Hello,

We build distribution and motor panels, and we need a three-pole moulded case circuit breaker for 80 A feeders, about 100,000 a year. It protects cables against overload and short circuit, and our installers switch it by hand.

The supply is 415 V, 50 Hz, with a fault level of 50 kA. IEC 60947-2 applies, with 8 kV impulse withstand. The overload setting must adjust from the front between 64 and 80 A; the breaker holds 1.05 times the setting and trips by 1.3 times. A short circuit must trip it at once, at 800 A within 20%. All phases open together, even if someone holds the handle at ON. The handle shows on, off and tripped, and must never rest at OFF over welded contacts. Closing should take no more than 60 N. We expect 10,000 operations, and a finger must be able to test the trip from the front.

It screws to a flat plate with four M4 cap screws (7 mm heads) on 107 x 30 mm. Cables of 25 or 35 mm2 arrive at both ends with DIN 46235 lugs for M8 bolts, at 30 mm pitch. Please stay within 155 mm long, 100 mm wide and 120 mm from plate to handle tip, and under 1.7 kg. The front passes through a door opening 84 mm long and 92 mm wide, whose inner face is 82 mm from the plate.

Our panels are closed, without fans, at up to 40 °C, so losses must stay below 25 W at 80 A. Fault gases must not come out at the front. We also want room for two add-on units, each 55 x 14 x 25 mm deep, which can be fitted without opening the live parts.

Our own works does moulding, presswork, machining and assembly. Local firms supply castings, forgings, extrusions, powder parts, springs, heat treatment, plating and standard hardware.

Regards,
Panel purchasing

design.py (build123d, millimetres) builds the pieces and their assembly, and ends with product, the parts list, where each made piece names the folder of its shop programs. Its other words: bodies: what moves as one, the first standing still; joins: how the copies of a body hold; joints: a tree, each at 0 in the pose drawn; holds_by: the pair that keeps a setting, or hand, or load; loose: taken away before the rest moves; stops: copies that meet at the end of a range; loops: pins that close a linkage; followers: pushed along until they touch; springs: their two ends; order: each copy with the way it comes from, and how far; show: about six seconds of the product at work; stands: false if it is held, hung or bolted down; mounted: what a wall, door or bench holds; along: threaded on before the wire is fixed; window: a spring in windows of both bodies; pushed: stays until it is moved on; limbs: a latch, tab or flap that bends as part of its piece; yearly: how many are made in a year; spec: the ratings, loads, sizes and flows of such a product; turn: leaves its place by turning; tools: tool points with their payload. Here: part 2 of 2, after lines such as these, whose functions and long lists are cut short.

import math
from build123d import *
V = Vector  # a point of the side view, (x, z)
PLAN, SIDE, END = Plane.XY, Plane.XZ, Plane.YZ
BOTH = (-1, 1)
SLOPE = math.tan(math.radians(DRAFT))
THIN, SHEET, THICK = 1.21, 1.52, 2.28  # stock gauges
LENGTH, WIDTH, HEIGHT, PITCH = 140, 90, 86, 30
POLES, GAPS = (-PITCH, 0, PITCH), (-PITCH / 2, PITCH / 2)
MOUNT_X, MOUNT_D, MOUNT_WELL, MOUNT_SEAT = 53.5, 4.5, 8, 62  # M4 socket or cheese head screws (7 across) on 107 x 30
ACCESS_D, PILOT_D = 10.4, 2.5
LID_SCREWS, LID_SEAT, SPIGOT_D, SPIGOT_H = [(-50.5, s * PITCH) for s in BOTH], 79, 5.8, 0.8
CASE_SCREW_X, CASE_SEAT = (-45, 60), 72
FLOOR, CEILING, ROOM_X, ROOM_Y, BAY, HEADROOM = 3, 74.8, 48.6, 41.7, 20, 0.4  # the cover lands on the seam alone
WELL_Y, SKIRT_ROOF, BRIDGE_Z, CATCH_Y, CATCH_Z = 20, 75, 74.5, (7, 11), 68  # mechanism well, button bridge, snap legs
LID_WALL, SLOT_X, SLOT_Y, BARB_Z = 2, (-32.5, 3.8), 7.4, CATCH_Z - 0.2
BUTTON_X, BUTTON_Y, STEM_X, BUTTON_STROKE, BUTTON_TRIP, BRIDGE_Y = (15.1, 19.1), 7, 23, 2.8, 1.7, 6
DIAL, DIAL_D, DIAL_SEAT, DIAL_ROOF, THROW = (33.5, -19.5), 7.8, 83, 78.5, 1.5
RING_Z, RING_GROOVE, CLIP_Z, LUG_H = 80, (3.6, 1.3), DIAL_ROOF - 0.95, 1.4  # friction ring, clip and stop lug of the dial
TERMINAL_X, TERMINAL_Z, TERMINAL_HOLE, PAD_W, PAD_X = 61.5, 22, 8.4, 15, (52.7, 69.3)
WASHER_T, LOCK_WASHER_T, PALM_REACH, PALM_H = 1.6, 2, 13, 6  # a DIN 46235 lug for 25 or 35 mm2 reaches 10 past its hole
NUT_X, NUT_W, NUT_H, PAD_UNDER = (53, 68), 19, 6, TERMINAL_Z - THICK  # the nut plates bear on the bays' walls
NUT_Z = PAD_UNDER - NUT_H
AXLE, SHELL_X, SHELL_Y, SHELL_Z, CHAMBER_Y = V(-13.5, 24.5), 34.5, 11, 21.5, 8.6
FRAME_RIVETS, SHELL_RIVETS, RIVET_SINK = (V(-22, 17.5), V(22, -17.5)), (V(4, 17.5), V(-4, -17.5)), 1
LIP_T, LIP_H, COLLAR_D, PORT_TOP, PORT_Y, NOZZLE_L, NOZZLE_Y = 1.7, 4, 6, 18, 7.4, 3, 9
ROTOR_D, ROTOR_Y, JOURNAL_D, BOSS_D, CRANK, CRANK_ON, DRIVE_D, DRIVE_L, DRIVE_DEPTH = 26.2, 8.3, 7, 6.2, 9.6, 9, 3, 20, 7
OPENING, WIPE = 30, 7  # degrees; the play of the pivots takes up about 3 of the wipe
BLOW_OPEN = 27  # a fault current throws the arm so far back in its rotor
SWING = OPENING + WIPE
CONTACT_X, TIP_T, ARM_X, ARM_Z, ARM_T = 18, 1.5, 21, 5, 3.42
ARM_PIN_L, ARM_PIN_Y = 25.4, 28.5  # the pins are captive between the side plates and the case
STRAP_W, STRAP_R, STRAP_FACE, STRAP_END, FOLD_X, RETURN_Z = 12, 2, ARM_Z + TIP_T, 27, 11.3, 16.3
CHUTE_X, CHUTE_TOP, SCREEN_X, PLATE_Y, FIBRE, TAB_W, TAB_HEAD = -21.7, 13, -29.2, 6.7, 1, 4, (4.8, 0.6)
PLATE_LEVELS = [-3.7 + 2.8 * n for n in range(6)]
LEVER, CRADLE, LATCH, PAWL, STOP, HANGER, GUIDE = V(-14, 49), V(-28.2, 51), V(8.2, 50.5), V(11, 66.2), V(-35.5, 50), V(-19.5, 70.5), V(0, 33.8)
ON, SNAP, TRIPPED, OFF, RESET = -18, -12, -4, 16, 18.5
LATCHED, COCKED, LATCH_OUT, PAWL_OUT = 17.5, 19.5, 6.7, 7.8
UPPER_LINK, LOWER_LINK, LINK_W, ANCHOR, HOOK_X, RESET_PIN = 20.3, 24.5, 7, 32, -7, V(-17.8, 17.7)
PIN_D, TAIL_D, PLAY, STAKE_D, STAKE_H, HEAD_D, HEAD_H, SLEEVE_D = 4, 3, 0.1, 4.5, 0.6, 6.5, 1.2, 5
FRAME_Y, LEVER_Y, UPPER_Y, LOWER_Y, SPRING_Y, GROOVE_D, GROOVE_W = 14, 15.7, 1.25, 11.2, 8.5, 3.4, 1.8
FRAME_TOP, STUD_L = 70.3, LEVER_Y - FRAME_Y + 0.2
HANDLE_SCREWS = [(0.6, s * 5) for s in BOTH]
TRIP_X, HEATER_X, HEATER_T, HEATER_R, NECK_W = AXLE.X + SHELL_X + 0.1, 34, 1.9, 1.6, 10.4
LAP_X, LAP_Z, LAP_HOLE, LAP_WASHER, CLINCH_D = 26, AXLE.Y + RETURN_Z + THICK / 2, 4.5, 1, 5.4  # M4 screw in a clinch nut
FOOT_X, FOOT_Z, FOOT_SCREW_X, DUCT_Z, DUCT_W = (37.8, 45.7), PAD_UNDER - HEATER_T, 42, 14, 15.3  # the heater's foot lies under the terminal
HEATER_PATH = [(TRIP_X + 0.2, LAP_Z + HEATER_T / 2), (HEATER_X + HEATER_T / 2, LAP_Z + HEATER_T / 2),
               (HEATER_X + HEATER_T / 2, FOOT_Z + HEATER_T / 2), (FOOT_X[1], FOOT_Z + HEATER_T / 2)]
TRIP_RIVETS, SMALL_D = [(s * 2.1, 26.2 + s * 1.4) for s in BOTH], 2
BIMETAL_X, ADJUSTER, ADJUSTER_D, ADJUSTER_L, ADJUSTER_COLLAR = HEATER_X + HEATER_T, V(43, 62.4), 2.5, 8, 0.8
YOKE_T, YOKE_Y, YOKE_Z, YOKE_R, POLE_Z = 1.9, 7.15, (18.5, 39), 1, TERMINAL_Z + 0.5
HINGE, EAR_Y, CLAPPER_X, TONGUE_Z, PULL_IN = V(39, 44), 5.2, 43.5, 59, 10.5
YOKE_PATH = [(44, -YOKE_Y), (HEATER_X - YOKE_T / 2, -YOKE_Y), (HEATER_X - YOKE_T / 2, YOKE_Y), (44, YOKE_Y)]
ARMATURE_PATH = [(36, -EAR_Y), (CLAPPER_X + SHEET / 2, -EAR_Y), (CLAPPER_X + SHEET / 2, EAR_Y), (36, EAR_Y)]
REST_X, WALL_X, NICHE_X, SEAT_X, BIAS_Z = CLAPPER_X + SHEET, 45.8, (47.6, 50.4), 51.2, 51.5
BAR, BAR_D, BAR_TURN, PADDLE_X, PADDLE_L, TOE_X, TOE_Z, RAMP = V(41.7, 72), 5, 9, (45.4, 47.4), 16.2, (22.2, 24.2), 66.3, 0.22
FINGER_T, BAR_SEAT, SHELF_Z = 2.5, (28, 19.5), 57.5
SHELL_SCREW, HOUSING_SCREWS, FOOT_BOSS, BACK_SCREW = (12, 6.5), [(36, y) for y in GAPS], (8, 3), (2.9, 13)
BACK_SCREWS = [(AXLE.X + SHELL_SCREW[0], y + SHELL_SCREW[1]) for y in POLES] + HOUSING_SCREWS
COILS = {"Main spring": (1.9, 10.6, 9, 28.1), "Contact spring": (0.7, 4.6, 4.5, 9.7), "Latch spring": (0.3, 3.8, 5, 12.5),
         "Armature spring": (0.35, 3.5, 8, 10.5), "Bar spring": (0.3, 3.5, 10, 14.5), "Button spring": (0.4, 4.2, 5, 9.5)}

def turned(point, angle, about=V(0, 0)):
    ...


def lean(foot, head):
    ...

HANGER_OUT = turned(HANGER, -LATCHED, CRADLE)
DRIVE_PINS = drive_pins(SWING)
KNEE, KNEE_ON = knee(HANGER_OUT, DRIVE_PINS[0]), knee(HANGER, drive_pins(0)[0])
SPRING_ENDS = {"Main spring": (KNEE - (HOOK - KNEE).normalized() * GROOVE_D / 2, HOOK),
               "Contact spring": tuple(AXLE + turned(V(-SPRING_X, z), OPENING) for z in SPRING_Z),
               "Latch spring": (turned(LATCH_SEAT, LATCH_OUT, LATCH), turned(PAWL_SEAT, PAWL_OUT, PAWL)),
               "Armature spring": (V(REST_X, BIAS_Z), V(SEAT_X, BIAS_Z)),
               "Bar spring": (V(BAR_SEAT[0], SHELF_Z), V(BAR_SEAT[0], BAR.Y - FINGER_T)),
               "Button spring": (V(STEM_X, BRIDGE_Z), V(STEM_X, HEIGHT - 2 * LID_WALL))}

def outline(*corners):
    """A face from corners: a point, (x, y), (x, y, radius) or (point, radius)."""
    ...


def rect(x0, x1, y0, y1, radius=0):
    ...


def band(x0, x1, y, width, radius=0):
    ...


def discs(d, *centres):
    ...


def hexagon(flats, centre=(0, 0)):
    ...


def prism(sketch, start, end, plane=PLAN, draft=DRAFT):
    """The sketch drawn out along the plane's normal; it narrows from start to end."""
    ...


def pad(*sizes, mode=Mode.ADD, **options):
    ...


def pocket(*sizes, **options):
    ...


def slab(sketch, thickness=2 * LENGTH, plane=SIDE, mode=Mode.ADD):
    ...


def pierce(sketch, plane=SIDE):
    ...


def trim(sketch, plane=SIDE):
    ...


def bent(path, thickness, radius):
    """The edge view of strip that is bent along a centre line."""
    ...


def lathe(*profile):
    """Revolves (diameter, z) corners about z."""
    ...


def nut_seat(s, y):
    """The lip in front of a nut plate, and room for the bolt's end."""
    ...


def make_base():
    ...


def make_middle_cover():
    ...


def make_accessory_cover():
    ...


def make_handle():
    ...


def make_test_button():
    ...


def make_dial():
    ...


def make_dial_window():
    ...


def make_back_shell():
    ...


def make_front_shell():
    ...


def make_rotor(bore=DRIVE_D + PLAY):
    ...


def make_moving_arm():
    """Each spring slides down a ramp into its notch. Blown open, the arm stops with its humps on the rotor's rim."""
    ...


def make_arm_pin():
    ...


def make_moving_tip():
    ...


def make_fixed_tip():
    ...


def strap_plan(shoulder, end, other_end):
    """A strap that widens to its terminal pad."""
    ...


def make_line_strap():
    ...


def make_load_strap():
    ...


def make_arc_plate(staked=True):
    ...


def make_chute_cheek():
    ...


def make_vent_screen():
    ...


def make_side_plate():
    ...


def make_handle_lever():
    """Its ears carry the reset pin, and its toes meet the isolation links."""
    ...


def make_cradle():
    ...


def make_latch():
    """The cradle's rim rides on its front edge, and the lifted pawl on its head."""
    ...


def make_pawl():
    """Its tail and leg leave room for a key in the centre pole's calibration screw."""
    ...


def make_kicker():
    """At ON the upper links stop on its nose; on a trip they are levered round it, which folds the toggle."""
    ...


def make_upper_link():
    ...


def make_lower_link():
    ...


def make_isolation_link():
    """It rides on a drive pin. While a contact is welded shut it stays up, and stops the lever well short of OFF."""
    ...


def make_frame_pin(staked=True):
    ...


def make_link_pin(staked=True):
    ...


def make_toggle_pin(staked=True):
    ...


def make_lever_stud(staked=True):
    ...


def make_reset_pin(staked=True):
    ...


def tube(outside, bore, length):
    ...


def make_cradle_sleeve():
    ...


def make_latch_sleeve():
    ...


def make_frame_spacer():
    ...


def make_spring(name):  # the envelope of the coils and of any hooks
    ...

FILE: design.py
# Trip unit

def trip_chambers():
    """What the side core forms: for each pole a chamber with a rest for the armature's foot, niches, a spring seat and a terminal slot."""
    start, top, (shallow, deep) = TRIP_X - 20, CEILING + 5, NICHE_X
    floor = FOOT_Z - (WALL_X - start) * SLOPE
    shelf = rect(PITCH / 2 - 1, BAR_SEAT[1] + 3, SHELF_Z - 2.5, top)
    rooms = prism(discs(3.9, *[(y, BIAS_Z) for y in POLES]), shallow, SEAT_X, END)
    for y, (y0, y1) in zip(POLES, ((-39.1, -14.3), (-11.7, 11.7), (14.3, 39.1))):
        rest = prism(rect(y - 5, y + 5, TERMINAL_Z, TERMINAL_Z + 3.5), WALL_X, REST_X, END)
        rooms += [prism(rect(y0, y1, floor, top) - shelf, start, WALL_X, END)[0] - rest]
        rooms += prism(rect(y - 7, y + 7, HINGE.Y, top - 1), WALL_X, shallow, END) + prism(rect(y - 6.8, y + 6.8, BIAS_Z + 3.5, top - 2), shallow, deep, END)
        rooms += prism(rect(y - PAD_W / 2 - 0.25, y + PAD_W / 2 + 0.25, PAD_UNDER - 0.1, TERMINAL_Z + 0.25), REST_X - 1, TERMINAL_X - PALM_REACH, END)
    return rooms


def trip_ducts():
    """Exhaust ducts under the floor and the load terminals, each with a socket for its cassette's nozzle."""
    ducts = ((TRIP_X - 20, TRIP_X + NOZZLE_L + 0.3, 2 * NOZZLE_Y + 0.45, DUCT_Z), (TRIP_X, 50.5, DUCT_W, DUCT_Z), (45, 75, DUCT_W, 7.3))
    return [solid for y in POLES for x0, x1, width, z in ducts for solid in prism(band(x0, x1, y, width), FLOOR, z)]


def lug_room():
    """What the second side core forms: the recess for the tips of the cable lugs."""
    start, end = LENGTH / 2 + 20, TERMINAL_X - PALM_REACH
    return prism(rect(-WIDTH / 2, WIDTH / 2, PAD_UNDER - (start - end) * SLOPE, TERMINAL_Z + PALM_H + 0.4), start, end, END)


def make_trip_housing():
    top = CEILING - HEADROOM
    with BuildPart() as housing:
        pad(band(TRIP_X, 48, 0, 82.2), FLOOR, top)
        for y in POLES:
            pad(band(45, NUT_X[0] - 0.1, y, BAY - 1.3), FLOOR, top)
            pad(band(45, 69.55, y, BAY - 1.3), FLOOR, NUT_Z)
            nut_seat(1, y)
        add(trip_chambers() + trip_ducts() + lug_room(), mode=Mode.SUBTRACT)
        pocket(discs(3.3, *[(FOOT_SCREW_X, y) for y in POLES]), DUCT_Z, FOOT_Z)
        for x, y in HOUSING_SCREWS:
            pocket(discs(FOOT_BOSS[0] + 0.4, (x, y)), FLOOR, FLOOR + FOOT_BOSS[1])
            pocket(discs(PILOT_D - 0.1, (x, y)), FLOOR, BACK_SCREW[1] + 1, draft=0)
            for s in BOTH:
                pocket(band(x + s * 6, x + s * 9.8, y, 10, 1), FLOOR, DUCT_Z)
        pocket(band(TRIP_X - 5, 36, 0, WIDTH), CEILING, BAR.Y - 0.3)
        pocket(rect(TRIP_X - 5, WALL_X + 0.1, PITCH / 2 - 0.6, BAR_SEAT[1] + 4), CEILING, SHELF_Z)  # shelf and pip of the bar's spring
        pad(discs(2.6, BAR_SEAT), SHELF_Z, SHELF_Z + 2, draft=10)
        half = BAR_D / 2 + 0.1  # bearings of the trip bar
        slab(discs(2 * half, BAR) + rect(BAR.X - half, BAR.X + half, BAR.Y, HEIGHT), PITCH + 2, mode=Mode.SUBTRACT)
    return housing.part


def make_heater():
    with BuildPart() as heater:
        slab(bent(HEATER_PATH, HEATER_T, HEATER_R), STRAP_W)
        for s in BOTH:  # neck, inside the yoke
            pierce(rect(HEATER_X - 2.6, BIMETAL_X + 2.6, s * NECK_W / 2, s * STRAP_W, 0.7), PLAN)
        pierce(discs(LAP_HOLE, (LAP_X, 0)), PLAN)
        pierce(discs(3.2, (FOOT_SCREW_X, 0)), PLAN)
        pierce(discs(SMALL_D + PLAY, *TRIP_RIVETS), END)
    return heater.part


def make_load_terminal():
    with BuildPart() as terminal:
        pad(strap_plan(CLAPPER_X, PAD_X[1], FOOT_X[0]), PAD_UNDER, TERMINAL_Z, draft=0)
        pierce(discs(TERMINAL_HOLE, (TERMINAL_X, 0)), PLAN)  # for an M8 cable lug
        pierce(discs(3, (FOOT_SCREW_X, 0)), PLAN)  # M3
    return terminal.part


def make_terminal_nut():
    with BuildPart() as nut:
        pad(band(*[x - TERMINAL_X for x in NUT_X], 0, NUT_W), 0, NUT_H, draft=0)
        pierce(discs(8), PLAN)  # M8
    return nut.part


def make_bimetal():
    """Strip TB 208/110 of DIN 1715: it bows 0.021 a kelvin at the screw, which is sealed with thread locker once set."""
    side = [(5.5, 22.3, 1), (5.5, 35, 1), (4.1, 38, 1), (3.8, ADJUSTER.Y + 3.8, 1.5)]
    with BuildPart() as bimetal:
        slab(outline(*side, *[(-y, z, radius) for y, z, radius in reversed(side)]), THIN, END)
        pierce(discs(SMALL_D + PLAY, *TRIP_RIVETS), END)
        pad(discs(ADJUSTER_D + THIN, (0, ADJUSTER.Y)), THIN / 2, THIN / 2 + ADJUSTER_COLLAR, END, 0)
        pierce(discs(ADJUSTER_D, (0, ADJUSTER.Y)), END)  # M2.5
    return bimetal.part


def make_yoke():
    """Its poles are slanted, so that the armature lies flat on them. Its back, which carries all the flux, reaches lower than they do."""
    x, z, (foot, top), slant = HINGE.X, HINGE.Y, YOKE_Z, math.radians(PULL_IN)

    def pole(level):
        return x + (CLAPPER_X - x) / math.cos(slant) - (z - level) * math.tan(slant), level

    with BuildPart() as yoke:
        slab(bent(YOKE_PATH, YOKE_T, YOKE_R), plane=PLAN)
        trim(outline((30, foot), (FOOT_X[0] - 1, foot, 1), (FOOT_X[0] - 1, POLE_Z, 1), (*pole(POLE_Z), 0.6), (*pole(top), 1),
                     (x + 3, z + 3, 2.5), (x - 3, z + 3, 2.5), (x - 3, top, 0.6), (30, top)))
        pierce(discs(SMALL_D + PLAY, *TRIP_RIVETS), END)
        pierce(discs(SMALL_D, HINGE))
    return yoke.part


def make_armature():
    with BuildPart() as armature:
        slab(bent(ARMATURE_PATH, SHEET, YOKE_R), plane=PLAN)
        trim(band(HINGE.X - 2.7, LENGTH / 2, HINGE.Y, 5.6, 2.5))
        pad(rect(-3, 3, 30, TONGUE_Z, 1), CLAPPER_X, REST_X, END, 0)
        pad(rect(-8.1, 8.1, TERMINAL_Z + 1.2, YOKE_Z[1], 1), CLAPPER_X, REST_X, END, 0)
        pierce(discs(SMALL_D + 0.2, HINGE))
    return armature.part


def make_trip_bar():
    (face, back), z = PADDLE_X, BAR.Y
    with BuildPart() as bar:
        pad(discs(BAR_D, BAR), 33, -36, SIDE, 0)
        for y in POLES:  # paddles: the armature strikes the foot, the bimetal's screw the ramp
            pad(rect(face, back, y - 2.9, y + 5.9), z, z - PADDLE_L)
            pad(outline((44 + 2.9 * RAMP, y - 2.9), (back, y - 2.9), (back, y + 5.9), (44 - 5.9 * RAMP, y + 5.9)), z, ADJUSTER.Y - 2)
            pad(rect(BAR.X, back, y - 2.9, y + 5.9), z, z - 2.3)
            pad(band(TOE_X[0], BAR.X, y + THROW, 6), z, z - FINGER_T)  # finger, under the test button or an accessory's plunger
        pad(band(TOE_X[0] + 0.1, TOE_X[1], THROW, 5.6), z - FINGER_T, TOE_Z)  # toe, over the pawl
        pad(band(BAR_SEAT[0] - 2.2, BAR.X, BAR_SEAT[1] + 0.3, 4.2), z, z - FINGER_T)  # arm and pip of the return spring
        pad(discs(2.6, BAR_SEAT), z - FINGER_T, z - FINGER_T - 2, draft=10)
        for s in BOTH:  # fork for the dial's eccentric, with a lead-in
            tine = [(1.05, 0), (1.1, -2.3), (2.8, -2.3), (2.85, 0), (2.8, 1.7), (2.3, 1.7)]
            pad(outline(*[(DIAL[1] + THROW + s * y, z + up) for y, up in tine]), DIAL[0] - 3, BAR.X, END, 0)
    return bar.part


# Standard parts

def make_screw(d, length, head_d, head_h, key=None, crown=0.6):
    with BuildPart() as screw:
        if key:
            lathe((0.8 * d, -length), (d, 0.1 * d - length), (d, 0), (head_d, 0), (head_d, head_h, crown))
            pocket(hexagon(key), head_h, head_h / 2, draft=0)
        else:
            lathe((0.2 * d, -length), (d, 0.8 * d - length), (d, 0), (head_d, 0), (head_d, head_h, head_h / 2))
            for slot in (band(-d / 2, d / 2, 0, 0.7), band(-0.35, 0.35, 0, d)):
                pocket(slot, head_h, head_h / 2, draft=0)
    return screw.part


def make_adjuster():
    with BuildPart() as screw:
        lathe((ADJUSTER_D - 0.6, -ADJUSTER_L), (ADJUSTER_D, 0.3 - ADJUSTER_L), (ADJUSTER_D, 0))
        pocket(hexagon(1.3), 0, -2, draft=0)
    return screw.part


def make_back_screw():
    d, length = BACK_SCREW
    with BuildPart() as screw:
        lathe((0.2 * d, -length), (d, 0.8 * d - length), (d, -1.3), (5.5, 0))
        for slot in (band(-1.3, 1.3, 0, 0.7), band(-0.35, 0.35, 0, 2.6)):
            pocket(slot, 0, -1, draft=0)
    return screw.part


def make_clinch_nut():
    with BuildPart() as nut:
        lathe((CLINCH_D, -0.9), (CLINCH_D, 0), (7.9, 0), (7.9, 2))
        pierce(discs(4), PLAN)
    return nut.part


def make_rivet(d, grip):
    with BuildPart() as rivet:
        lathe((1.75 * d, -grip - 0.6 * d, 0.55 * d), (1.75 * d, -grip), (d, -grip), (d, 0), (1.75 * d, 0), (1.75 * d, 0.6 * d, 0.55 * d))
    return rivet.part


def make_tubular_rivet(grip):
    """Semi-tubular, with its end rolled over: the shank does not swell."""
    with BuildPart() as rivet:
        lathe((4.5, -grip - 0.7, 0.5), (4.5, -grip), (TAIL_D, -grip), (TAIL_D, 0), (5.5, 0), (5.5, 0.9, 0.8))
        pocket(discs(2.1), -grip - 0.7, 0.6 - grip, draft=0)
    return rivet.part


def make_dowel(d, length):
    with BuildPart() as dowel:
        lathe((0.8 * d, 0), (d, 0.1 * d), (d, length - 0.1 * d), (0.8 * d, length))
    return dowel.part


def make_spring_pin(d, length):
    with BuildPart() as pin:
        add(make_dowel(d, length))
        pierce(discs(0.6 * d) + band(0, d, 0, 0.12 * d), PLAN)
    return pin.part


def make_o_ring(bore, cord):
    with BuildPart() as ring:
        Torus((bore + cord) / 2, cord / 2)
    return ring.part


def make_clip():
    with BuildPart() as clip:
        pad(discs(9) - discs(4) - band(0, 5, 0, 3.3), 0, 0.7, draft=0)
    return clip.part


# Places

def xyz(point, y=0):
    return [point.X, y, point.Y]


def at(point, y=0, angle=0):
    return Location(xyz(point, y), (0, angle, 0))


def across(point, y=0, way=1):
    """For round pieces: their z runs along y."""
    return at(point, y) * Rot(-90 * way, 0, 0)


def swung(pivot, angle):
    return at(pivot, 0, angle) * at(-pivot)


def between(foot, head, y=0):
    return at(foot, y, lean(foot, head))


BREAKS = [at(AXLE, y, angle) for y in POLES for angle in (0, 180)]
CONTACT_SPRINGS = [([turned(p, angle, AXLE) for p in SPRING_ENDS["Contact spring"]], y) for y in POLES for angle in (0, 180)]
TERMINALS = [Pos(s * TERMINAL_X, y, TERMINAL_Z) for s in BOTH for y in POLES]
SHORT_RIVETS = [(AXLE + p, y) for y in POLES for p in SHELL_RIVETS + (FRAME_RIVETS if y else ())]
SHELL_GRIP, FRAME_GRIP, TRIP_GRIP = 2 * (SHELL_Y - RIVET_SINK), 2 * (FRAME_Y + SHEET), YOKE_T + HEATER_T + THIN

if __name__ == "__main__":
    def copies(piece, places):
        return [place * piece for place in places]

    def springs(name, rows=(0,)):
        return copies(make_spring(name), [between(*SPRING_ENDS[name], y) for y in rows])

    poles, axles = [Pos(0, y, 0) for y in POLES], [at(AXLE, y) for y in POLES]
    assembly = Compound(children=[
        Location() * make_base(),  # Base-1
        Location() * make_middle_cover(),  # Middle cover-1
        Location() * make_accessory_cover(),  # Accessory cover-1
        at(LEVER, 0, TRIPPED) * make_handle(),  # Handle-1
        Location() * make_test_button(),  # Test button-1
        Pos(*DIAL) * make_dial(),  # Dial-1
        Location() * make_dial_window(),  # Dial window-1
        *copies(make_back_shell(), axles),  # Back shell
        *copies(make_front_shell(), axles),  # Front shell
        *copies(make_rotor(), [at(AXLE, y, OPENING) for y in POLES]),  # Rotor
        *copies(make_moving_arm(), [at(AXLE, y, OPENING) for y in POLES]),  # Moving arm
        *copies(make_arm_pin(), [across(AXLE, y) for y in (-ARM_PIN_Y, 0, ARM_PIN_Y)]),  # Arm pin
        *copies(make_moving_tip(), [b * Rot(0, OPENING, 0) * Pos(-CONTACT_X, 0, TIP_T / 2 - ARM_Z) for b in BREAKS]),  # Moving tip
        *copies(make_fixed_tip(), [b * Pos(-CONTACT_X, 0, -TIP_T / 2 - ARM_Z) for b in BREAKS]),  # Fixed tip
        *copies(make_spring("Contact spring"), [between(*ends, y) for ends, y in CONTACT_SPRINGS]),  # Contact spring
        *copies(make_line_strap(), axles),  # Line strap
        *copies(make_load_strap(), axles),  # Load strap
        *copies(make_arc_plate(), [b * Pos(CHUTE_X, 0, z) for b in BREAKS for z in PLATE_LEVELS]),  # Arc plate
        *copies(make_chute_cheek(), [b * Pos(CHUTE_X, s * (PLATE_Y + FIBRE / 2), 0) for b in BREAKS for s in BOTH]),  # Chute cheek
        *copies(make_vent_screen(), [b * Pos(SCREEN_X, 0, 0) for b in BREAKS]),  # Vent screen
        *copies(make_tubular_rivet(SHELL_GRIP), [across(p, y + SHELL_GRIP / 2) for p, y in SHORT_RIVETS]),  # Shell rivet
        *copies(make_dowel(DRIVE_D, DRIVE_L), [across(p, y - DRIVE_L / 2) for y in GAPS for p in DRIVE_PINS]),  # Drive pin
        *copies(make_side_plate(), [Pos(0, s * (FRAME_Y + SHEET / 2), 0) for s in BOTH]),  # Side plate
        *copies(make_frame_pin(), [across(p) for p in (CRADLE, LATCH, PAWL, STOP)]),  # Frame pin
        *copies(make_kicker(), [Pos(0, s * (UPPER_Y + SHEET / 2), 0) for s in BOTH]),  # Kicker
        *copies(make_cradle_sleeve(), [across(p, s * FRAME_Y, -s) for s in BOTH for p in (CRADLE, STOP)]),  # Cradle sleeve
        *copies(make_latch_sleeve(), [across(p, s * FRAME_Y, -s) for s in BOTH for p in (LATCH, PAWL)]),  # Latch sleeve
        *copies(make_frame_spacer(), [across(AXLE + p, s * FRAME_Y, -s) for s in BOTH for p in FRAME_RIVETS]),  # Frame spacer
        *copies(make_tubular_rivet(FRAME_GRIP), [across(AXLE + p, FRAME_GRIP / 2) for p in FRAME_RIVETS]),  # Frame rivet
        at(LEVER, 0, TRIPPED) * make_handle_lever(),  # Handle lever-1
        *copies(make_screw(2.2, 8, 4.2, 1.8), [at(LEVER + turned(V(x, ANCHOR), TRIPPED), y, TRIPPED + 180) for x, y in HANDLE_SCREWS]),  # Handle screw
        *copies(make_lever_stud(), [across(p, s * (FRAME_Y + SHEET + STUD_L), -s) for s in BOTH for p in (LEVER, GUIDE)]),  # Lever stud
        *copies(make_isolation_link(), [between(DRIVE_PINS[1], GUIDE, s * (LEVER_Y + SHEET / 2)) for s in BOTH]),  # Isolation link
        across(LEVER + turned(RESET_PIN, TRIPPED), LEVER_Y + SHEET, -1) * make_reset_pin(),  # Reset pin-1
        swung(CRADLE, -LATCHED) * make_cradle(),  # Cradle-1
        swung(LATCH, LATCH_OUT) * make_latch(),  # Latch-1
        swung(PAWL, PAWL_OUT) * make_pawl(),  # Pawl-1
        *copies(make_upper_link(), [between(KNEE, HANGER_OUT, s * (UPPER_Y + THIN / 2)) for s in BOTH]),  # Upper link
        *copies(make_lower_link(), [between(DRIVE_PINS[0], KNEE, s * (LOWER_Y + THIN / 2)) for s in BOTH]),  # Lower link
        across(HANGER_OUT) * make_link_pin(),  # Link pin-1
        across(KNEE) * make_toggle_pin(),  # Toggle pin-1
        *springs("Main spring", (-SPRING_Y, SPRING_Y)),  # Main spring
        *springs("Latch spring"),  # Latch spring
        Location() * make_trip_housing(),  # Trip housing-1
        Location() * make_trip_bar(),  # Trip bar-1
        *copies(make_heater(), poles),  # Heater
        *copies(make_load_terminal(), poles),  # Load terminal
        *copies(make_screw(3, 8, 5.7, 1.65, 2, 1.3), [at(V(FOOT_SCREW_X, DUCT_Z), y, 180) for y in POLES]),  # Foot screw
        *copies(make_bimetal(), [Pos(BIMETAL_X + THIN / 2, y, 0) for y in POLES]),  # Bimetal
        *copies(make_yoke(), poles),  # Yoke
        *copies(make_armature(), poles),  # Armature
        *copies(make_spring_pin(SMALL_D, 16), [across(HINGE, y - 8) for y in POLES]),  # Armature pin
        *copies(make_rivet(SMALL_D, TRIP_GRIP), [at(V(BIMETAL_X + THIN, z), y + dy, 90) for y in POLES for dy, z in TRIP_RIVETS]),  # Heater rivet
        *copies(make_adjuster(), [at(ADJUSTER - V(ADJUSTER_L, 0), y, -90) for y in POLES]),  # Calibration screw
        *springs("Armature spring", POLES),  # Armature spring
        *springs("Bar spring", BAR_SEAT[1:]),  # Bar spring
        *springs("Button spring"),  # Button spring
        *copies(tube(9, 4.3, LAP_WASHER), [Pos(LAP_X, y, LAP_Z + HEATER_T) for y in POLES]),  # Lap washer
        *copies(make_screw(4, 8, 7.6, 2.2, 2.5, 1.8), [Pos(LAP_X, y, LAP_Z + HEATER_T + LAP_WASHER) for y in POLES]),  # Lap screw
        *copies(make_clinch_nut(), [at(V(LAP_X, LAP_Z - THICK), y, 180) for y in POLES]),  # Lap nut
        *copies(make_terminal_nut(), [Pos(s * TERMINAL_X, y, NUT_Z) * Rot(0, 0, 90 - 90 * s) for s in BOTH for y in POLES]),  # Terminal nut
        *copies(tube(16, TERMINAL_HOLE, WASHER_T), TERMINALS),  # Terminal washer
        *copies(tube(14.8, 8.1, LOCK_WASHER_T), [t * Pos(0, 0, WASHER_T) for t in TERMINALS]),  # Lock washer
        *copies(make_screw(8, 16, 13, 8, 6), [t * Pos(0, 0, WASHER_T + LOCK_WASHER_T) for t in TERMINALS]),  # Terminal bolt
        *copies(make_screw(3, 30, 5.7, 2.5), [Pos(x, y, CASE_SEAT) for x in CASE_SCREW_X for y in GAPS]),  # Case screw
        *copies(make_screw(3, 10, 5.7, 2.5), [Pos(*p, LID_SEAT) for p in LID_SCREWS]),  # Cover screw
        *copies(make_back_screw(), [at(V(x, 0.3), y, 180) for x, y in BACK_SCREWS]),  # Back screw
        Pos(*DIAL, RING_Z) * make_o_ring(3.5, 1),  # Dial ring-1
        Pos(*DIAL, CLIP_Z) * Rot(0, 0, 90) * make_clip(),  # Dial clip-1
    ])


def each(*names, count):
    return [f"{name}-{n + 1}" for name in names for n in range(count)]


def of(name, index, count=1):
    """The copies of a piece that belong to one pole or one chute."""
    return [f"{name}-{index * count + n + 1}" for n in range(count)]


def put(copies, way=None, travel=40):
    step = {"put": [copies] if isinstance(copies, str) else copies}
    return step | {"from": way, "travel": travel} if way else step


def group(name, *steps):
    return {"group": name, "steps": list(steps)}


def hinge(name, on, point, y=0, **more):
    return {"name": name, "type": "hinge", "on": on, "moves": name, "at": xyz(point, y), "axis": [0, 1, 0], **more}


def spring(copy, first, second, y=0, ends=None):
    a, b = ends or SPRING_ENDS[copy.rpartition("-")[0]]
    return {"copy": copy, "from": [first, xyz(a, y)], "to": [second, xyz(b, y)]}


def state(seconds, handle, cradle, rotors=0, button=0):
    return {"move": {"handle": handle - TRIPPED, "cradle": cradle, "rotors": rotors, "button": button}, "seconds": seconds}


UP, DOWN, FRONT, BACK, LINE, LOAD = [0, 0, 1], [0, 0, -1], [0, -1, 0], [0, 1, 0], [-1, 0, 0], [1, 0, 0]
ALONG_ARM = [xyz(turned(V(s, 0), OPENING)) for s in BOTH]
ALONG_LEVER = [xyz(turned(V(0, s), TRIPPED)) for s in BOTH]


def pole_steps(n):
    p, (line_tip, load_tip) = n + 1, of("Fixed tip", n, 2)
    return [
        group(f"line contact {p}", put(f"Line strap-{p}"), put(line_tip, UP)),
        group(f"load contact {p}", put(f"Load strap-{p}"), put(load_tip, DOWN), put(f"Lap nut-{p}", DOWN)),
        group(f"arm {p}", put(f"Moving arm-{p}"), put(of("Moving tip", n, 2), FRONT)),
        group(f"rotor {p}", put(f"Rotor-{p}"), put(f"@arm {p}", ALONG_ARM[0]), put(f"Arm pin-{p}", FRONT),
              *[put(copy, way) for copy, way in zip(of("Contact spring", n, 2), ALONG_ARM)]),
        *[group(f"chute {c + 1}", put(f"Chute cheek-{2 * c + 2}"), put(of("Arc plate", c, len(PLATE_LEVELS)), FRONT), put(f"Chute cheek-{2 * c + 1}", FRONT))
          for c in (2 * n, 2 * n + 1)],
        group(f"heater {p}", put(f"Heater-{p}"), put(f"Load terminal-{p}", UP)),
        group(f"trip element {p}", put(f"@heater {p}"), put(f"Bimetal-{p}", LOAD), put(f"Yoke-{p}", LINE), put(of("Heater rivet", n, 2), LOAD),
              put(f"Calibration screw-{p}", LINE), put(f"Armature-{p}", LOAD), put(f"Armature pin-{p}", FRONT)),
        group(f"pole {p}", put(f"Back shell-{p}"),
              put([f"@line contact {p}", f"@load contact {p}", f"@rotor {p}", f"@chute {2 * n + 1}", f"@chute {2 * n + 2}"], FRONT),
              put(of("Vent screen", n, 2), FRONT), put(f"Front shell-{p}", FRONT),
              put([f"Shell rivet-{k + 1}" for k, (_, y) in enumerate(SHORT_RIVETS) if y == POLES[n]], BACK))]


DARK, ZINC = "#56585b plastic", "zinc steel"
MADE = [("BMC", DARK, "Base", "Middle cover"),
        ("BMC", "#3c3d40 plastic", "Back shell", "Front shell", "Rotor", "Trip housing"),
        ("PC V0", "#cfd0ce plastic", "Accessory cover"), ("PC V0", "#c8102e plastic", "Test button"), ("PC V0", "clear", "Dial window"),
        ("PA6-GF30 V0", "#505251 plastic", "Handle"), ("PBT-GF30 V0", "white plastic", "Dial", "Trip bar"),
        ("copper ETP", "silver", "Line strap", "Load strap", "Moving arm", "Load terminal"), ("manganin copper alloy", "silver", "Heater"),
        ("silver contact AgNi", "silver", "Moving tip", "Fixed tip"),
        ("bimetal strip steel", "steel", "Bimetal"),
        ("vulcanised fibre", "#9a4034 fibre", "Chute cheek", "Vent screen"), ("pultruded GRP", "#c9c79a plastic", "Arm pin"),
        ("steel DC01", ZINC, "Arc plate", "Side plate", "Lower link", "Isolation link", "Yoke", "Armature"), ("mild steel S235", ZINC, "Terminal nut"),
        ("case-hardening steel 16MnCr5", ZINC, "Cradle", "Latch", "Pawl", "Kicker", "Upper link", "Handle lever", "Frame pin", "Toggle pin"),
        ("cold-heading steel C10C", ZINC, "Link pin", "Lever stud", "Reset pin"),
        ("brass C260", "brass", "Cradle sleeve", "Latch sleeve", "Frame spacer"), ("spring steel", "steel", *COILS)]
PIECES = {name: {"folder": name.lower().replace(" ", "_"), "material": material, "finish": finish} for material, finish, *names in MADE for name in names}
for staked in ("Arc plate", "Frame pin", "Link pin", "Toggle pin", "Lever stud", "Reset pin"):
    PIECES[staked]["set"] = True
PIECES["Dial window"]["flexible"] = True  # only its barbed legs bend
for name, size in {"Heater rivet": f"RIVET 2x{TRIP_GRIP:g}", "Calibration screw": "ISO4026 M2.5x8", "Lap screw": "ISO7380 M4x8", "Lap nut": "CLINCH M4",
                   "Foot screw": "ISO7380 M3x8", "Terminal washer": "ISO7089 M8", "Terminal bolt": "ISO4762 M8x16",
                   "Case screw": "TAPPING 3x30", "Cover screw": "TAPPING 3x10", "Handle screw": "TAPPING 2.2x8",
                   "Dial ring": "ORING 3.5x1", "Dial clip": "DIN6799 4"}.items():
    PIECES[name] = {"bought": size}
for name, size, grams in (("Shell rivet", f"semi-tubular rivet 3 x 22, oval head, steel, grips {SHELL_GRIP:g}", 1.3),
                          ("Frame rivet", f"semi-tubular rivet 3 x 33, oval head, steel, grips {FRAME_GRIP:.0f}", 1.9),
                          ("Back screw", "countersunk tapping screw ST2.9 x 13, ISO 7050", 0.6),
                          ("Lock washer", "spring lock washer M8, DIN 127 B, 8.1 x 14.8 x 2", 1.6),
                          ("Lap washer", "conical spring washer M4, DIN 6796, 4.3 x 9 x 1, pressed flat", 0.4)):
    PIECES[name] = {"bought": size, "material": ZINC, "finish": ZINC, "grams": grams}
PIECES["Shell rivet"]["set"] = PIECES["Frame rivet"]["set"] = True  # their ends are rolled over in place
PIECES["Back screw"]["threads"] = [{"male": True, "d": BACK_SCREW[0], "pitch": -1.1, "from": [0, 0, -2], "to": [0, 0, -BACK_SCREW[1]]}]
PIECES |= {"Drive pin": {"bought": "hardened dowel pin 3 m6 x 20, steel, ISO 8734", "material": "hardened steel, 60 HRC",
                         "finish": "ground steel", "grams": 1.1},
           "Armature pin": {"bought": "slotted spring pin ISO 8752 2 x 16, heavy duty, 2.82 kN", "material": "spring steel",
                            "finish": "steel", "grams": 0.24, "flexible": True}}

product = {
    "name": "Three-pole moulded case circuit breaker, 80 A",
    "yearly": 100000,
    "pieces": PIECES,
    "stands": False, "mounted": ["Base-1"],
    "bodies": {
        "case": ["Base-1"],
        "handle": ["Handle-1", "Handle lever-1", "Reset pin-1", *each("Handle screw", count=2)],
        "cradle": ["Cradle-1"], "latch": ["Latch-1"], "pawl": ["Pawl-1"], "bar": ["Trip bar-1"], "button": ["Test button-1"],
        "upper links": [*each("Upper link", count=2), "Link pin-1"],
        "lower links": [*each("Lower link", count=2), "Toggle pin-1"],
        "rotors": each("Rotor", "Arm pin", count=3) + each("Drive pin", count=4),  # coupled by captive slip-fit pins
        **{f"arm {n + 1}": of("Moving arm", n) + of("Moving tip", n, 2) for n in range(3)},
        **{f"armature {n + 1}": of("Armature", n) for n in range(3)},
        **{f"isolator {n + 1}": of("Isolation link", n) for n in range(2)},
        "dial": ["Dial-1", "Dial ring-1", "Dial clip-1"], "window": ["Dial window-1"]},
    "joins": [
        ["Accessory cover-1", "Middle cover-1", "snap"], ["Reset pin-1", "Handle lever-1", "stake"],
        *[[pin, plate, "stake"] for pin in each("Frame pin", count=4) for plate in each("Side plate", count=2)],
        *[[stud, f"Side plate-{n + 1}", "stake"] for n in range(2) for stud in of("Lever stud", n, 2)],
        *[[pin, f"{link}-{n}", "stake"] for pin, link in (("Link pin-1", "Upper link"), ("Toggle pin-1", "Lower link")) for n in (1, 2)],
        *[[plate, cheek, "stake"] for c in range(6) for plate in of("Arc plate", c, len(PLATE_LEVELS)) for cheek in of("Chute cheek", c, 2)],
        *[[f"Calibration screw-{n}", f"Bimetal-{n}", "glue"] for n in (1, 2, 3)],  # thread locker
        # Silver brazed with local heat, so that the straps stay hard beyond the joints
        *[[f"Load terminal-{n}", f"Heater-{n}", "solder"] for n in (1, 2, 3)],
        *[[tip, f"{carrier}-{n + 1}", "solder"] for n in range(3)
          for tip, carrier in zip(of("Fixed tip", n, 2) + of("Moving tip", n, 2), ("Line strap", "Load strap", "Moving arm", "Moving arm"))],
        *[[f"{pin}-{n}", f"{seat}-{n}", "press"]
          for pin, seat in (("Armature pin", "Yoke"), ("Lap nut", "Load strap")) for n in (1, 2, 3)]],
    "joints": [
        hinge("handle", "case", LEVER, range=[ON - TRIPPED, RESET - TRIPPED], after={"cradle": COCKED, "rotors": 0}),
        hinge("cradle", "case", CRADLE, range=[0, COCKED], after={"rotors": 0}),
        hinge("latch", "case", LATCH, range=[-LATCH_OUT - 6.5, 2.5]),
        hinge("pawl", "case", PAWL, range=[-PAWL_OUT - 1.4, 4.4]),
        hinge("rotors", "case", AXLE, range=[-SWING, 0], after={"cradle": LATCHED}),
        hinge("upper links", "cradle", HANGER_OUT),
        hinge("lower links", "upper links", KNEE),
        *[hinge(f"isolator {n + 1}", "rotors", DRIVE_PINS[1], s * (LEVER_Y + SHEET / 2)) for n, s in enumerate(BOTH)],
        *[hinge(f"arm {n + 1}", "rotors", AXLE, y, range=[0, BLOW_OPEN]) for n, y in enumerate(POLES)],  # each also floats 0.35
        *[hinge(f"armature {n + 1}", "case", HINGE, y, range=[0, PULL_IN]) for n, y in enumerate(POLES)],
        {"name": "bar", "type": "turn-slide", "on": "case", "moves": "bar", "at": xyz(BAR), "axis": FRONT,
         "range": {"slide": [0, 2 * THROW], "turn": [0, BAR_TURN]}},
        {"name": "button", "type": "slide", "on": "case", "moves": "button", "at": [STEM_X, 0, BRIDGE_Z], "axis": DOWN, "range": [0, BUTTON_STROKE]},
        {"name": "window", "type": "slide", "on": "case", "moves": "window", "at": [DIAL[0], 0, HEIGHT], "axis": UP, "range": [0, 15], "loose": True},
        {"name": "dial", "type": "hinge", "on": "case", "moves": "dial", "at": [*DIAL, DIAL_SEAT], "axis": UP, "range": [0, 180],
         "holds_by": ["Dial ring-1", "Middle cover-1"]}],
    "limbs": [{"name": f"button leg {n + 1}", "of": "Test button-1", "at": [STEM_X, s * (BRIDGE_Y + 1.1), HEIGHT - 2 * LID_WALL], "axis": [s, 0, 0], "range": [0, 4],
               "box": [[STEM_X - 2, s * (BRIDGE_Y + 0.5) - 1.5, BAR.Y - 3], [STEM_X + 2, s * (BRIDGE_Y + 0.5) + 1.5, HEIGHT - 2 * LID_WALL - 0.1]]}
              for n, s in enumerate(BOTH)],
    "loops": [{"between": ["lower links", "rotors"], "at": xyz(DRIVE_PINS[0]), "axis": BACK},
              *[{"between": [f"isolator {n + 1}", "case"], "type": "slot", "at": xyz(GUIDE, s * (LEVER_Y + SHEET / 2)), "axis": BACK,
                 "along": xyz((GUIDE - DRIVE_PINS[1]).normalized())} for n, s in enumerate(BOTH)]],
    "followers": [
        {"joint": "latch", "between": ["Latch-1", "Cradle-1"], "toward": -1},  # under load it falls back on the pawl
        {"joint": "bar.turn", "between": ["Trip bar-1", "Test button-1", *each("Armature", count=3)], "toward": -1},
        {"joint": "bar.slide", "between": ["Trip bar-1", "Dial-1"], "pushed": True},
        {"joint": "pawl", "between": ["Pawl-1", "Latch-1", "Trip bar-1"], "toward": -1},
        *[{"joint": f"arm {n + 1}", "between": [f"Moving tip-{2 * n + 1}", f"Fixed tip-{2 * n + 1}"], "toward": -1} for n in range(3)]],
    "stops": [
        {"joint": "cradle", "at": 0, "between": ["Cradle-1", "Frame pin-4"]},
        {"joint": "rotors", "at": -SWING, "between": ["Upper link-1", "Kicker-1"]},
        {"joint": "handle", "at": ON - TRIPPED, "between": ["Reset pin-1", "Side plate-1"]},
        {"joint": "handle", "at": RESET - TRIPPED, "between": ["Reset pin-1", "Side plate-1"]},
        {"joint": "rotors", "at": 0, "between": ["Drive pin-1", "Side plate-1"]},
        {"joint": "button", "at": 0, "between": ["Test button-1", "Accessory cover-1"]},
        {"joint": "button", "at": BUTTON_STROKE, "between": ["Test button-1", "Middle cover-1"]},
        *[{"joint": "dial", "at": angle, "between": ["Dial-1", "Middle cover-1"]} for angle in (0, 180)],
        *[{"joint": f"armature {n}", "at": angle, "between": [f"Armature-{n}", other]}
          for n in (1, 2, 3) for angle, other in ((0, "Trip housing-1"), (PULL_IN, f"Yoke-{n}"))]],
    "springs": [
        *[spring(f"Main spring-{n + 1}", "lower links", "handle", s * SPRING_Y) for n, s in enumerate(BOTH)],
        *[spring(f"Contact spring-{n + 1}", f"arm {n // 2 + 1}", "rotors", y, ends) for n, (ends, y) in enumerate(CONTACT_SPRINGS)],
        *[spring(f"Armature spring-{n + 1}", f"armature {n + 1}", "case", y) for n, y in enumerate(POLES)],
        spring("Latch spring-1", "latch", "pawl"), spring("Bar spring-1", "case", "bar", BAR_SEAT[1]), spring("Button spring-1", "case", "button")],

    "order": [
        *[step for n in range(3) for step in pole_steps(n)],
        group("toggle", put("Cradle-1"), put("Link pin-1", FRONT), put("Upper link-1", FRONT), put("Upper link-2", BACK), put("Toggle pin-1", FRONT),
              put("Lower link-1", FRONT), put("Lower link-2", BACK)),
        group("lever", put("Handle lever-1"), put("Handle-1", ALONG_LEVER[1]), put(each("Handle screw", count=2), ALONG_LEVER[0])),
        group("mechanism", put("Side plate-2"), put(each("Frame pin", count=4), FRONT), put(of("Cradle sleeve", 1, 2) + of("Latch sleeve", 1, 2), FRONT),
              put("Kicker-2", FRONT), put("@toggle", FRONT), put("Kicker-1", FRONT), put("Latch-1", FRONT), put("Pawl-1", FRONT), put("Latch spring-1", FRONT),
              put(of("Cradle sleeve", 0, 2) + of("Latch sleeve", 0, 2), FRONT), put("Side plate-1", FRONT),
              put("Isolation link-1", FRONT), put("Lever stud-2", FRONT), put("Isolation link-2", BACK), put("Lever stud-4", BACK), put("@lever", UP),
              put("Lever stud-1", FRONT), put("Lever stud-3", BACK), put("Reset pin-1", BACK),
              {"put": each("Main spring", count=2), "path": [[11, 0, -8], [0, 0, -80]]}),
        group("trip unit", put("Trip housing-1"), put(of("Terminal nut", 1, 3), UP), put(each("Armature spring", count=3), LINE),
              put([f"@trip element {n}" for n in (1, 2, 3)], LINE, 60), put(each("Foot screw", count=3), DOWN)),
        group("interior", put("@pole 2"), put(of("Frame spacer", 0, 2), FRONT), put(of("Frame spacer", 1, 2), BACK), put("@mechanism", UP, 70),
              put(each("Frame rivet", count=2), BACK), put(of("Drive pin", 0, 2), FRONT), put(of("Drive pin", 1, 2), BACK),
              put("@pole 1", FRONT), put("@pole 3", BACK), put("@trip unit", LOAD),
              *[step for name in ("Lap washer", "Lap screw") for step in (
                  put([f"{name}-1", f"{name}-3"], UP), {"put": [f"{name}-2"], "path": [[0, 0, 9], [0, 6, 0], [0, 0, 40]]})]),
        group("dial", put("Dial-1"), put("Dial ring-1", DOWN)),
        group("cover", put("Middle cover-1"), put("@dial", UP), {"put": ["Dial clip-1"], "path": [[0, -7.5, 0], [0, 0, -40]]}),
        put("Base-1"), {"put": of("Terminal nut", 0, 3), "path": [[30, 0, 0], [0, 0, 50]]}, put("@interior", UP, 70), put(each("Back screw", count=5), DOWN),
        put("Bar spring-1", UP), put("Trip bar-1", UP),  # the poles are calibrated now, fixed in their base
        put("@cover", UP, 70), put(each("Case screw", count=4), UP),
        put("Button spring-1", UP), put("Test button-1", UP),
        put("Accessory cover-1", UP, 50), put(each("Cover screw", count=2), UP), put("Dial window-1", UP),
        *[step for n in range(6) for step in (
            group(f"bolt {n + 1}", put(f"Terminal bolt-{n + 1}"), put(f"Lock washer-{n + 1}", DOWN), put(f"Terminal washer-{n + 1}", DOWN)),
            {"put": [f"@bolt {n + 1}"], "path": [[0, 0, 14], [25 * BOTH[n // 3], 0, 0]]})]],
    "show": [
        state(0.6, (TRIPPED + RESET) / 2, COCKED / 2 + 0.8) | {"steady": True}, state(0.6, RESET, COCKED) | {"steady": True}, state(0.4, OFF, LATCHED),  # reset
        state(1, SNAP, LATCHED), state(0.3, ON, LATCHED, -SWING),  # the springs pass the links, and the contacts snap shut
        state(1.2, ON, LATCHED, -SWING, BUTTON_TRIP), state(0.4, ON, 0, 0, BUTTON_STROKE), state(0.8, TRIPPED, 0)],  # the pawl lets go: test trip
    "spec": {"volts": 415, "amps": 80, "hz": 50, "ka": 50, "bil_kv": 8, "watts_lost": 19, "size": [LENGTH, WIDTH, 108], "grams": 1510,
             "cooling": "natural air", "hot": dict.fromkeys(each("Heater", count=3), 130),
             "mates": [[copy, "lug M8"] for copy in each("Line strap", "Load terminal", count=3)] + [["Base-1", f"holes {2 * MOUNT_X:g}x{PITCH}"]],
             "swap": {"pull": UP, "grip": "Middle cover-1", "release": "four M4 panel screws and six terminal bolts", "live": False, "tools": True},
             "work": [{"drive": "button", "by": "finger", "out": "bar.turn", "travel": BAR_TURN},
                      {"drive": "dial", "by": "finger", "out": "bar.slide", "travel": 2 * THROW}]},
}
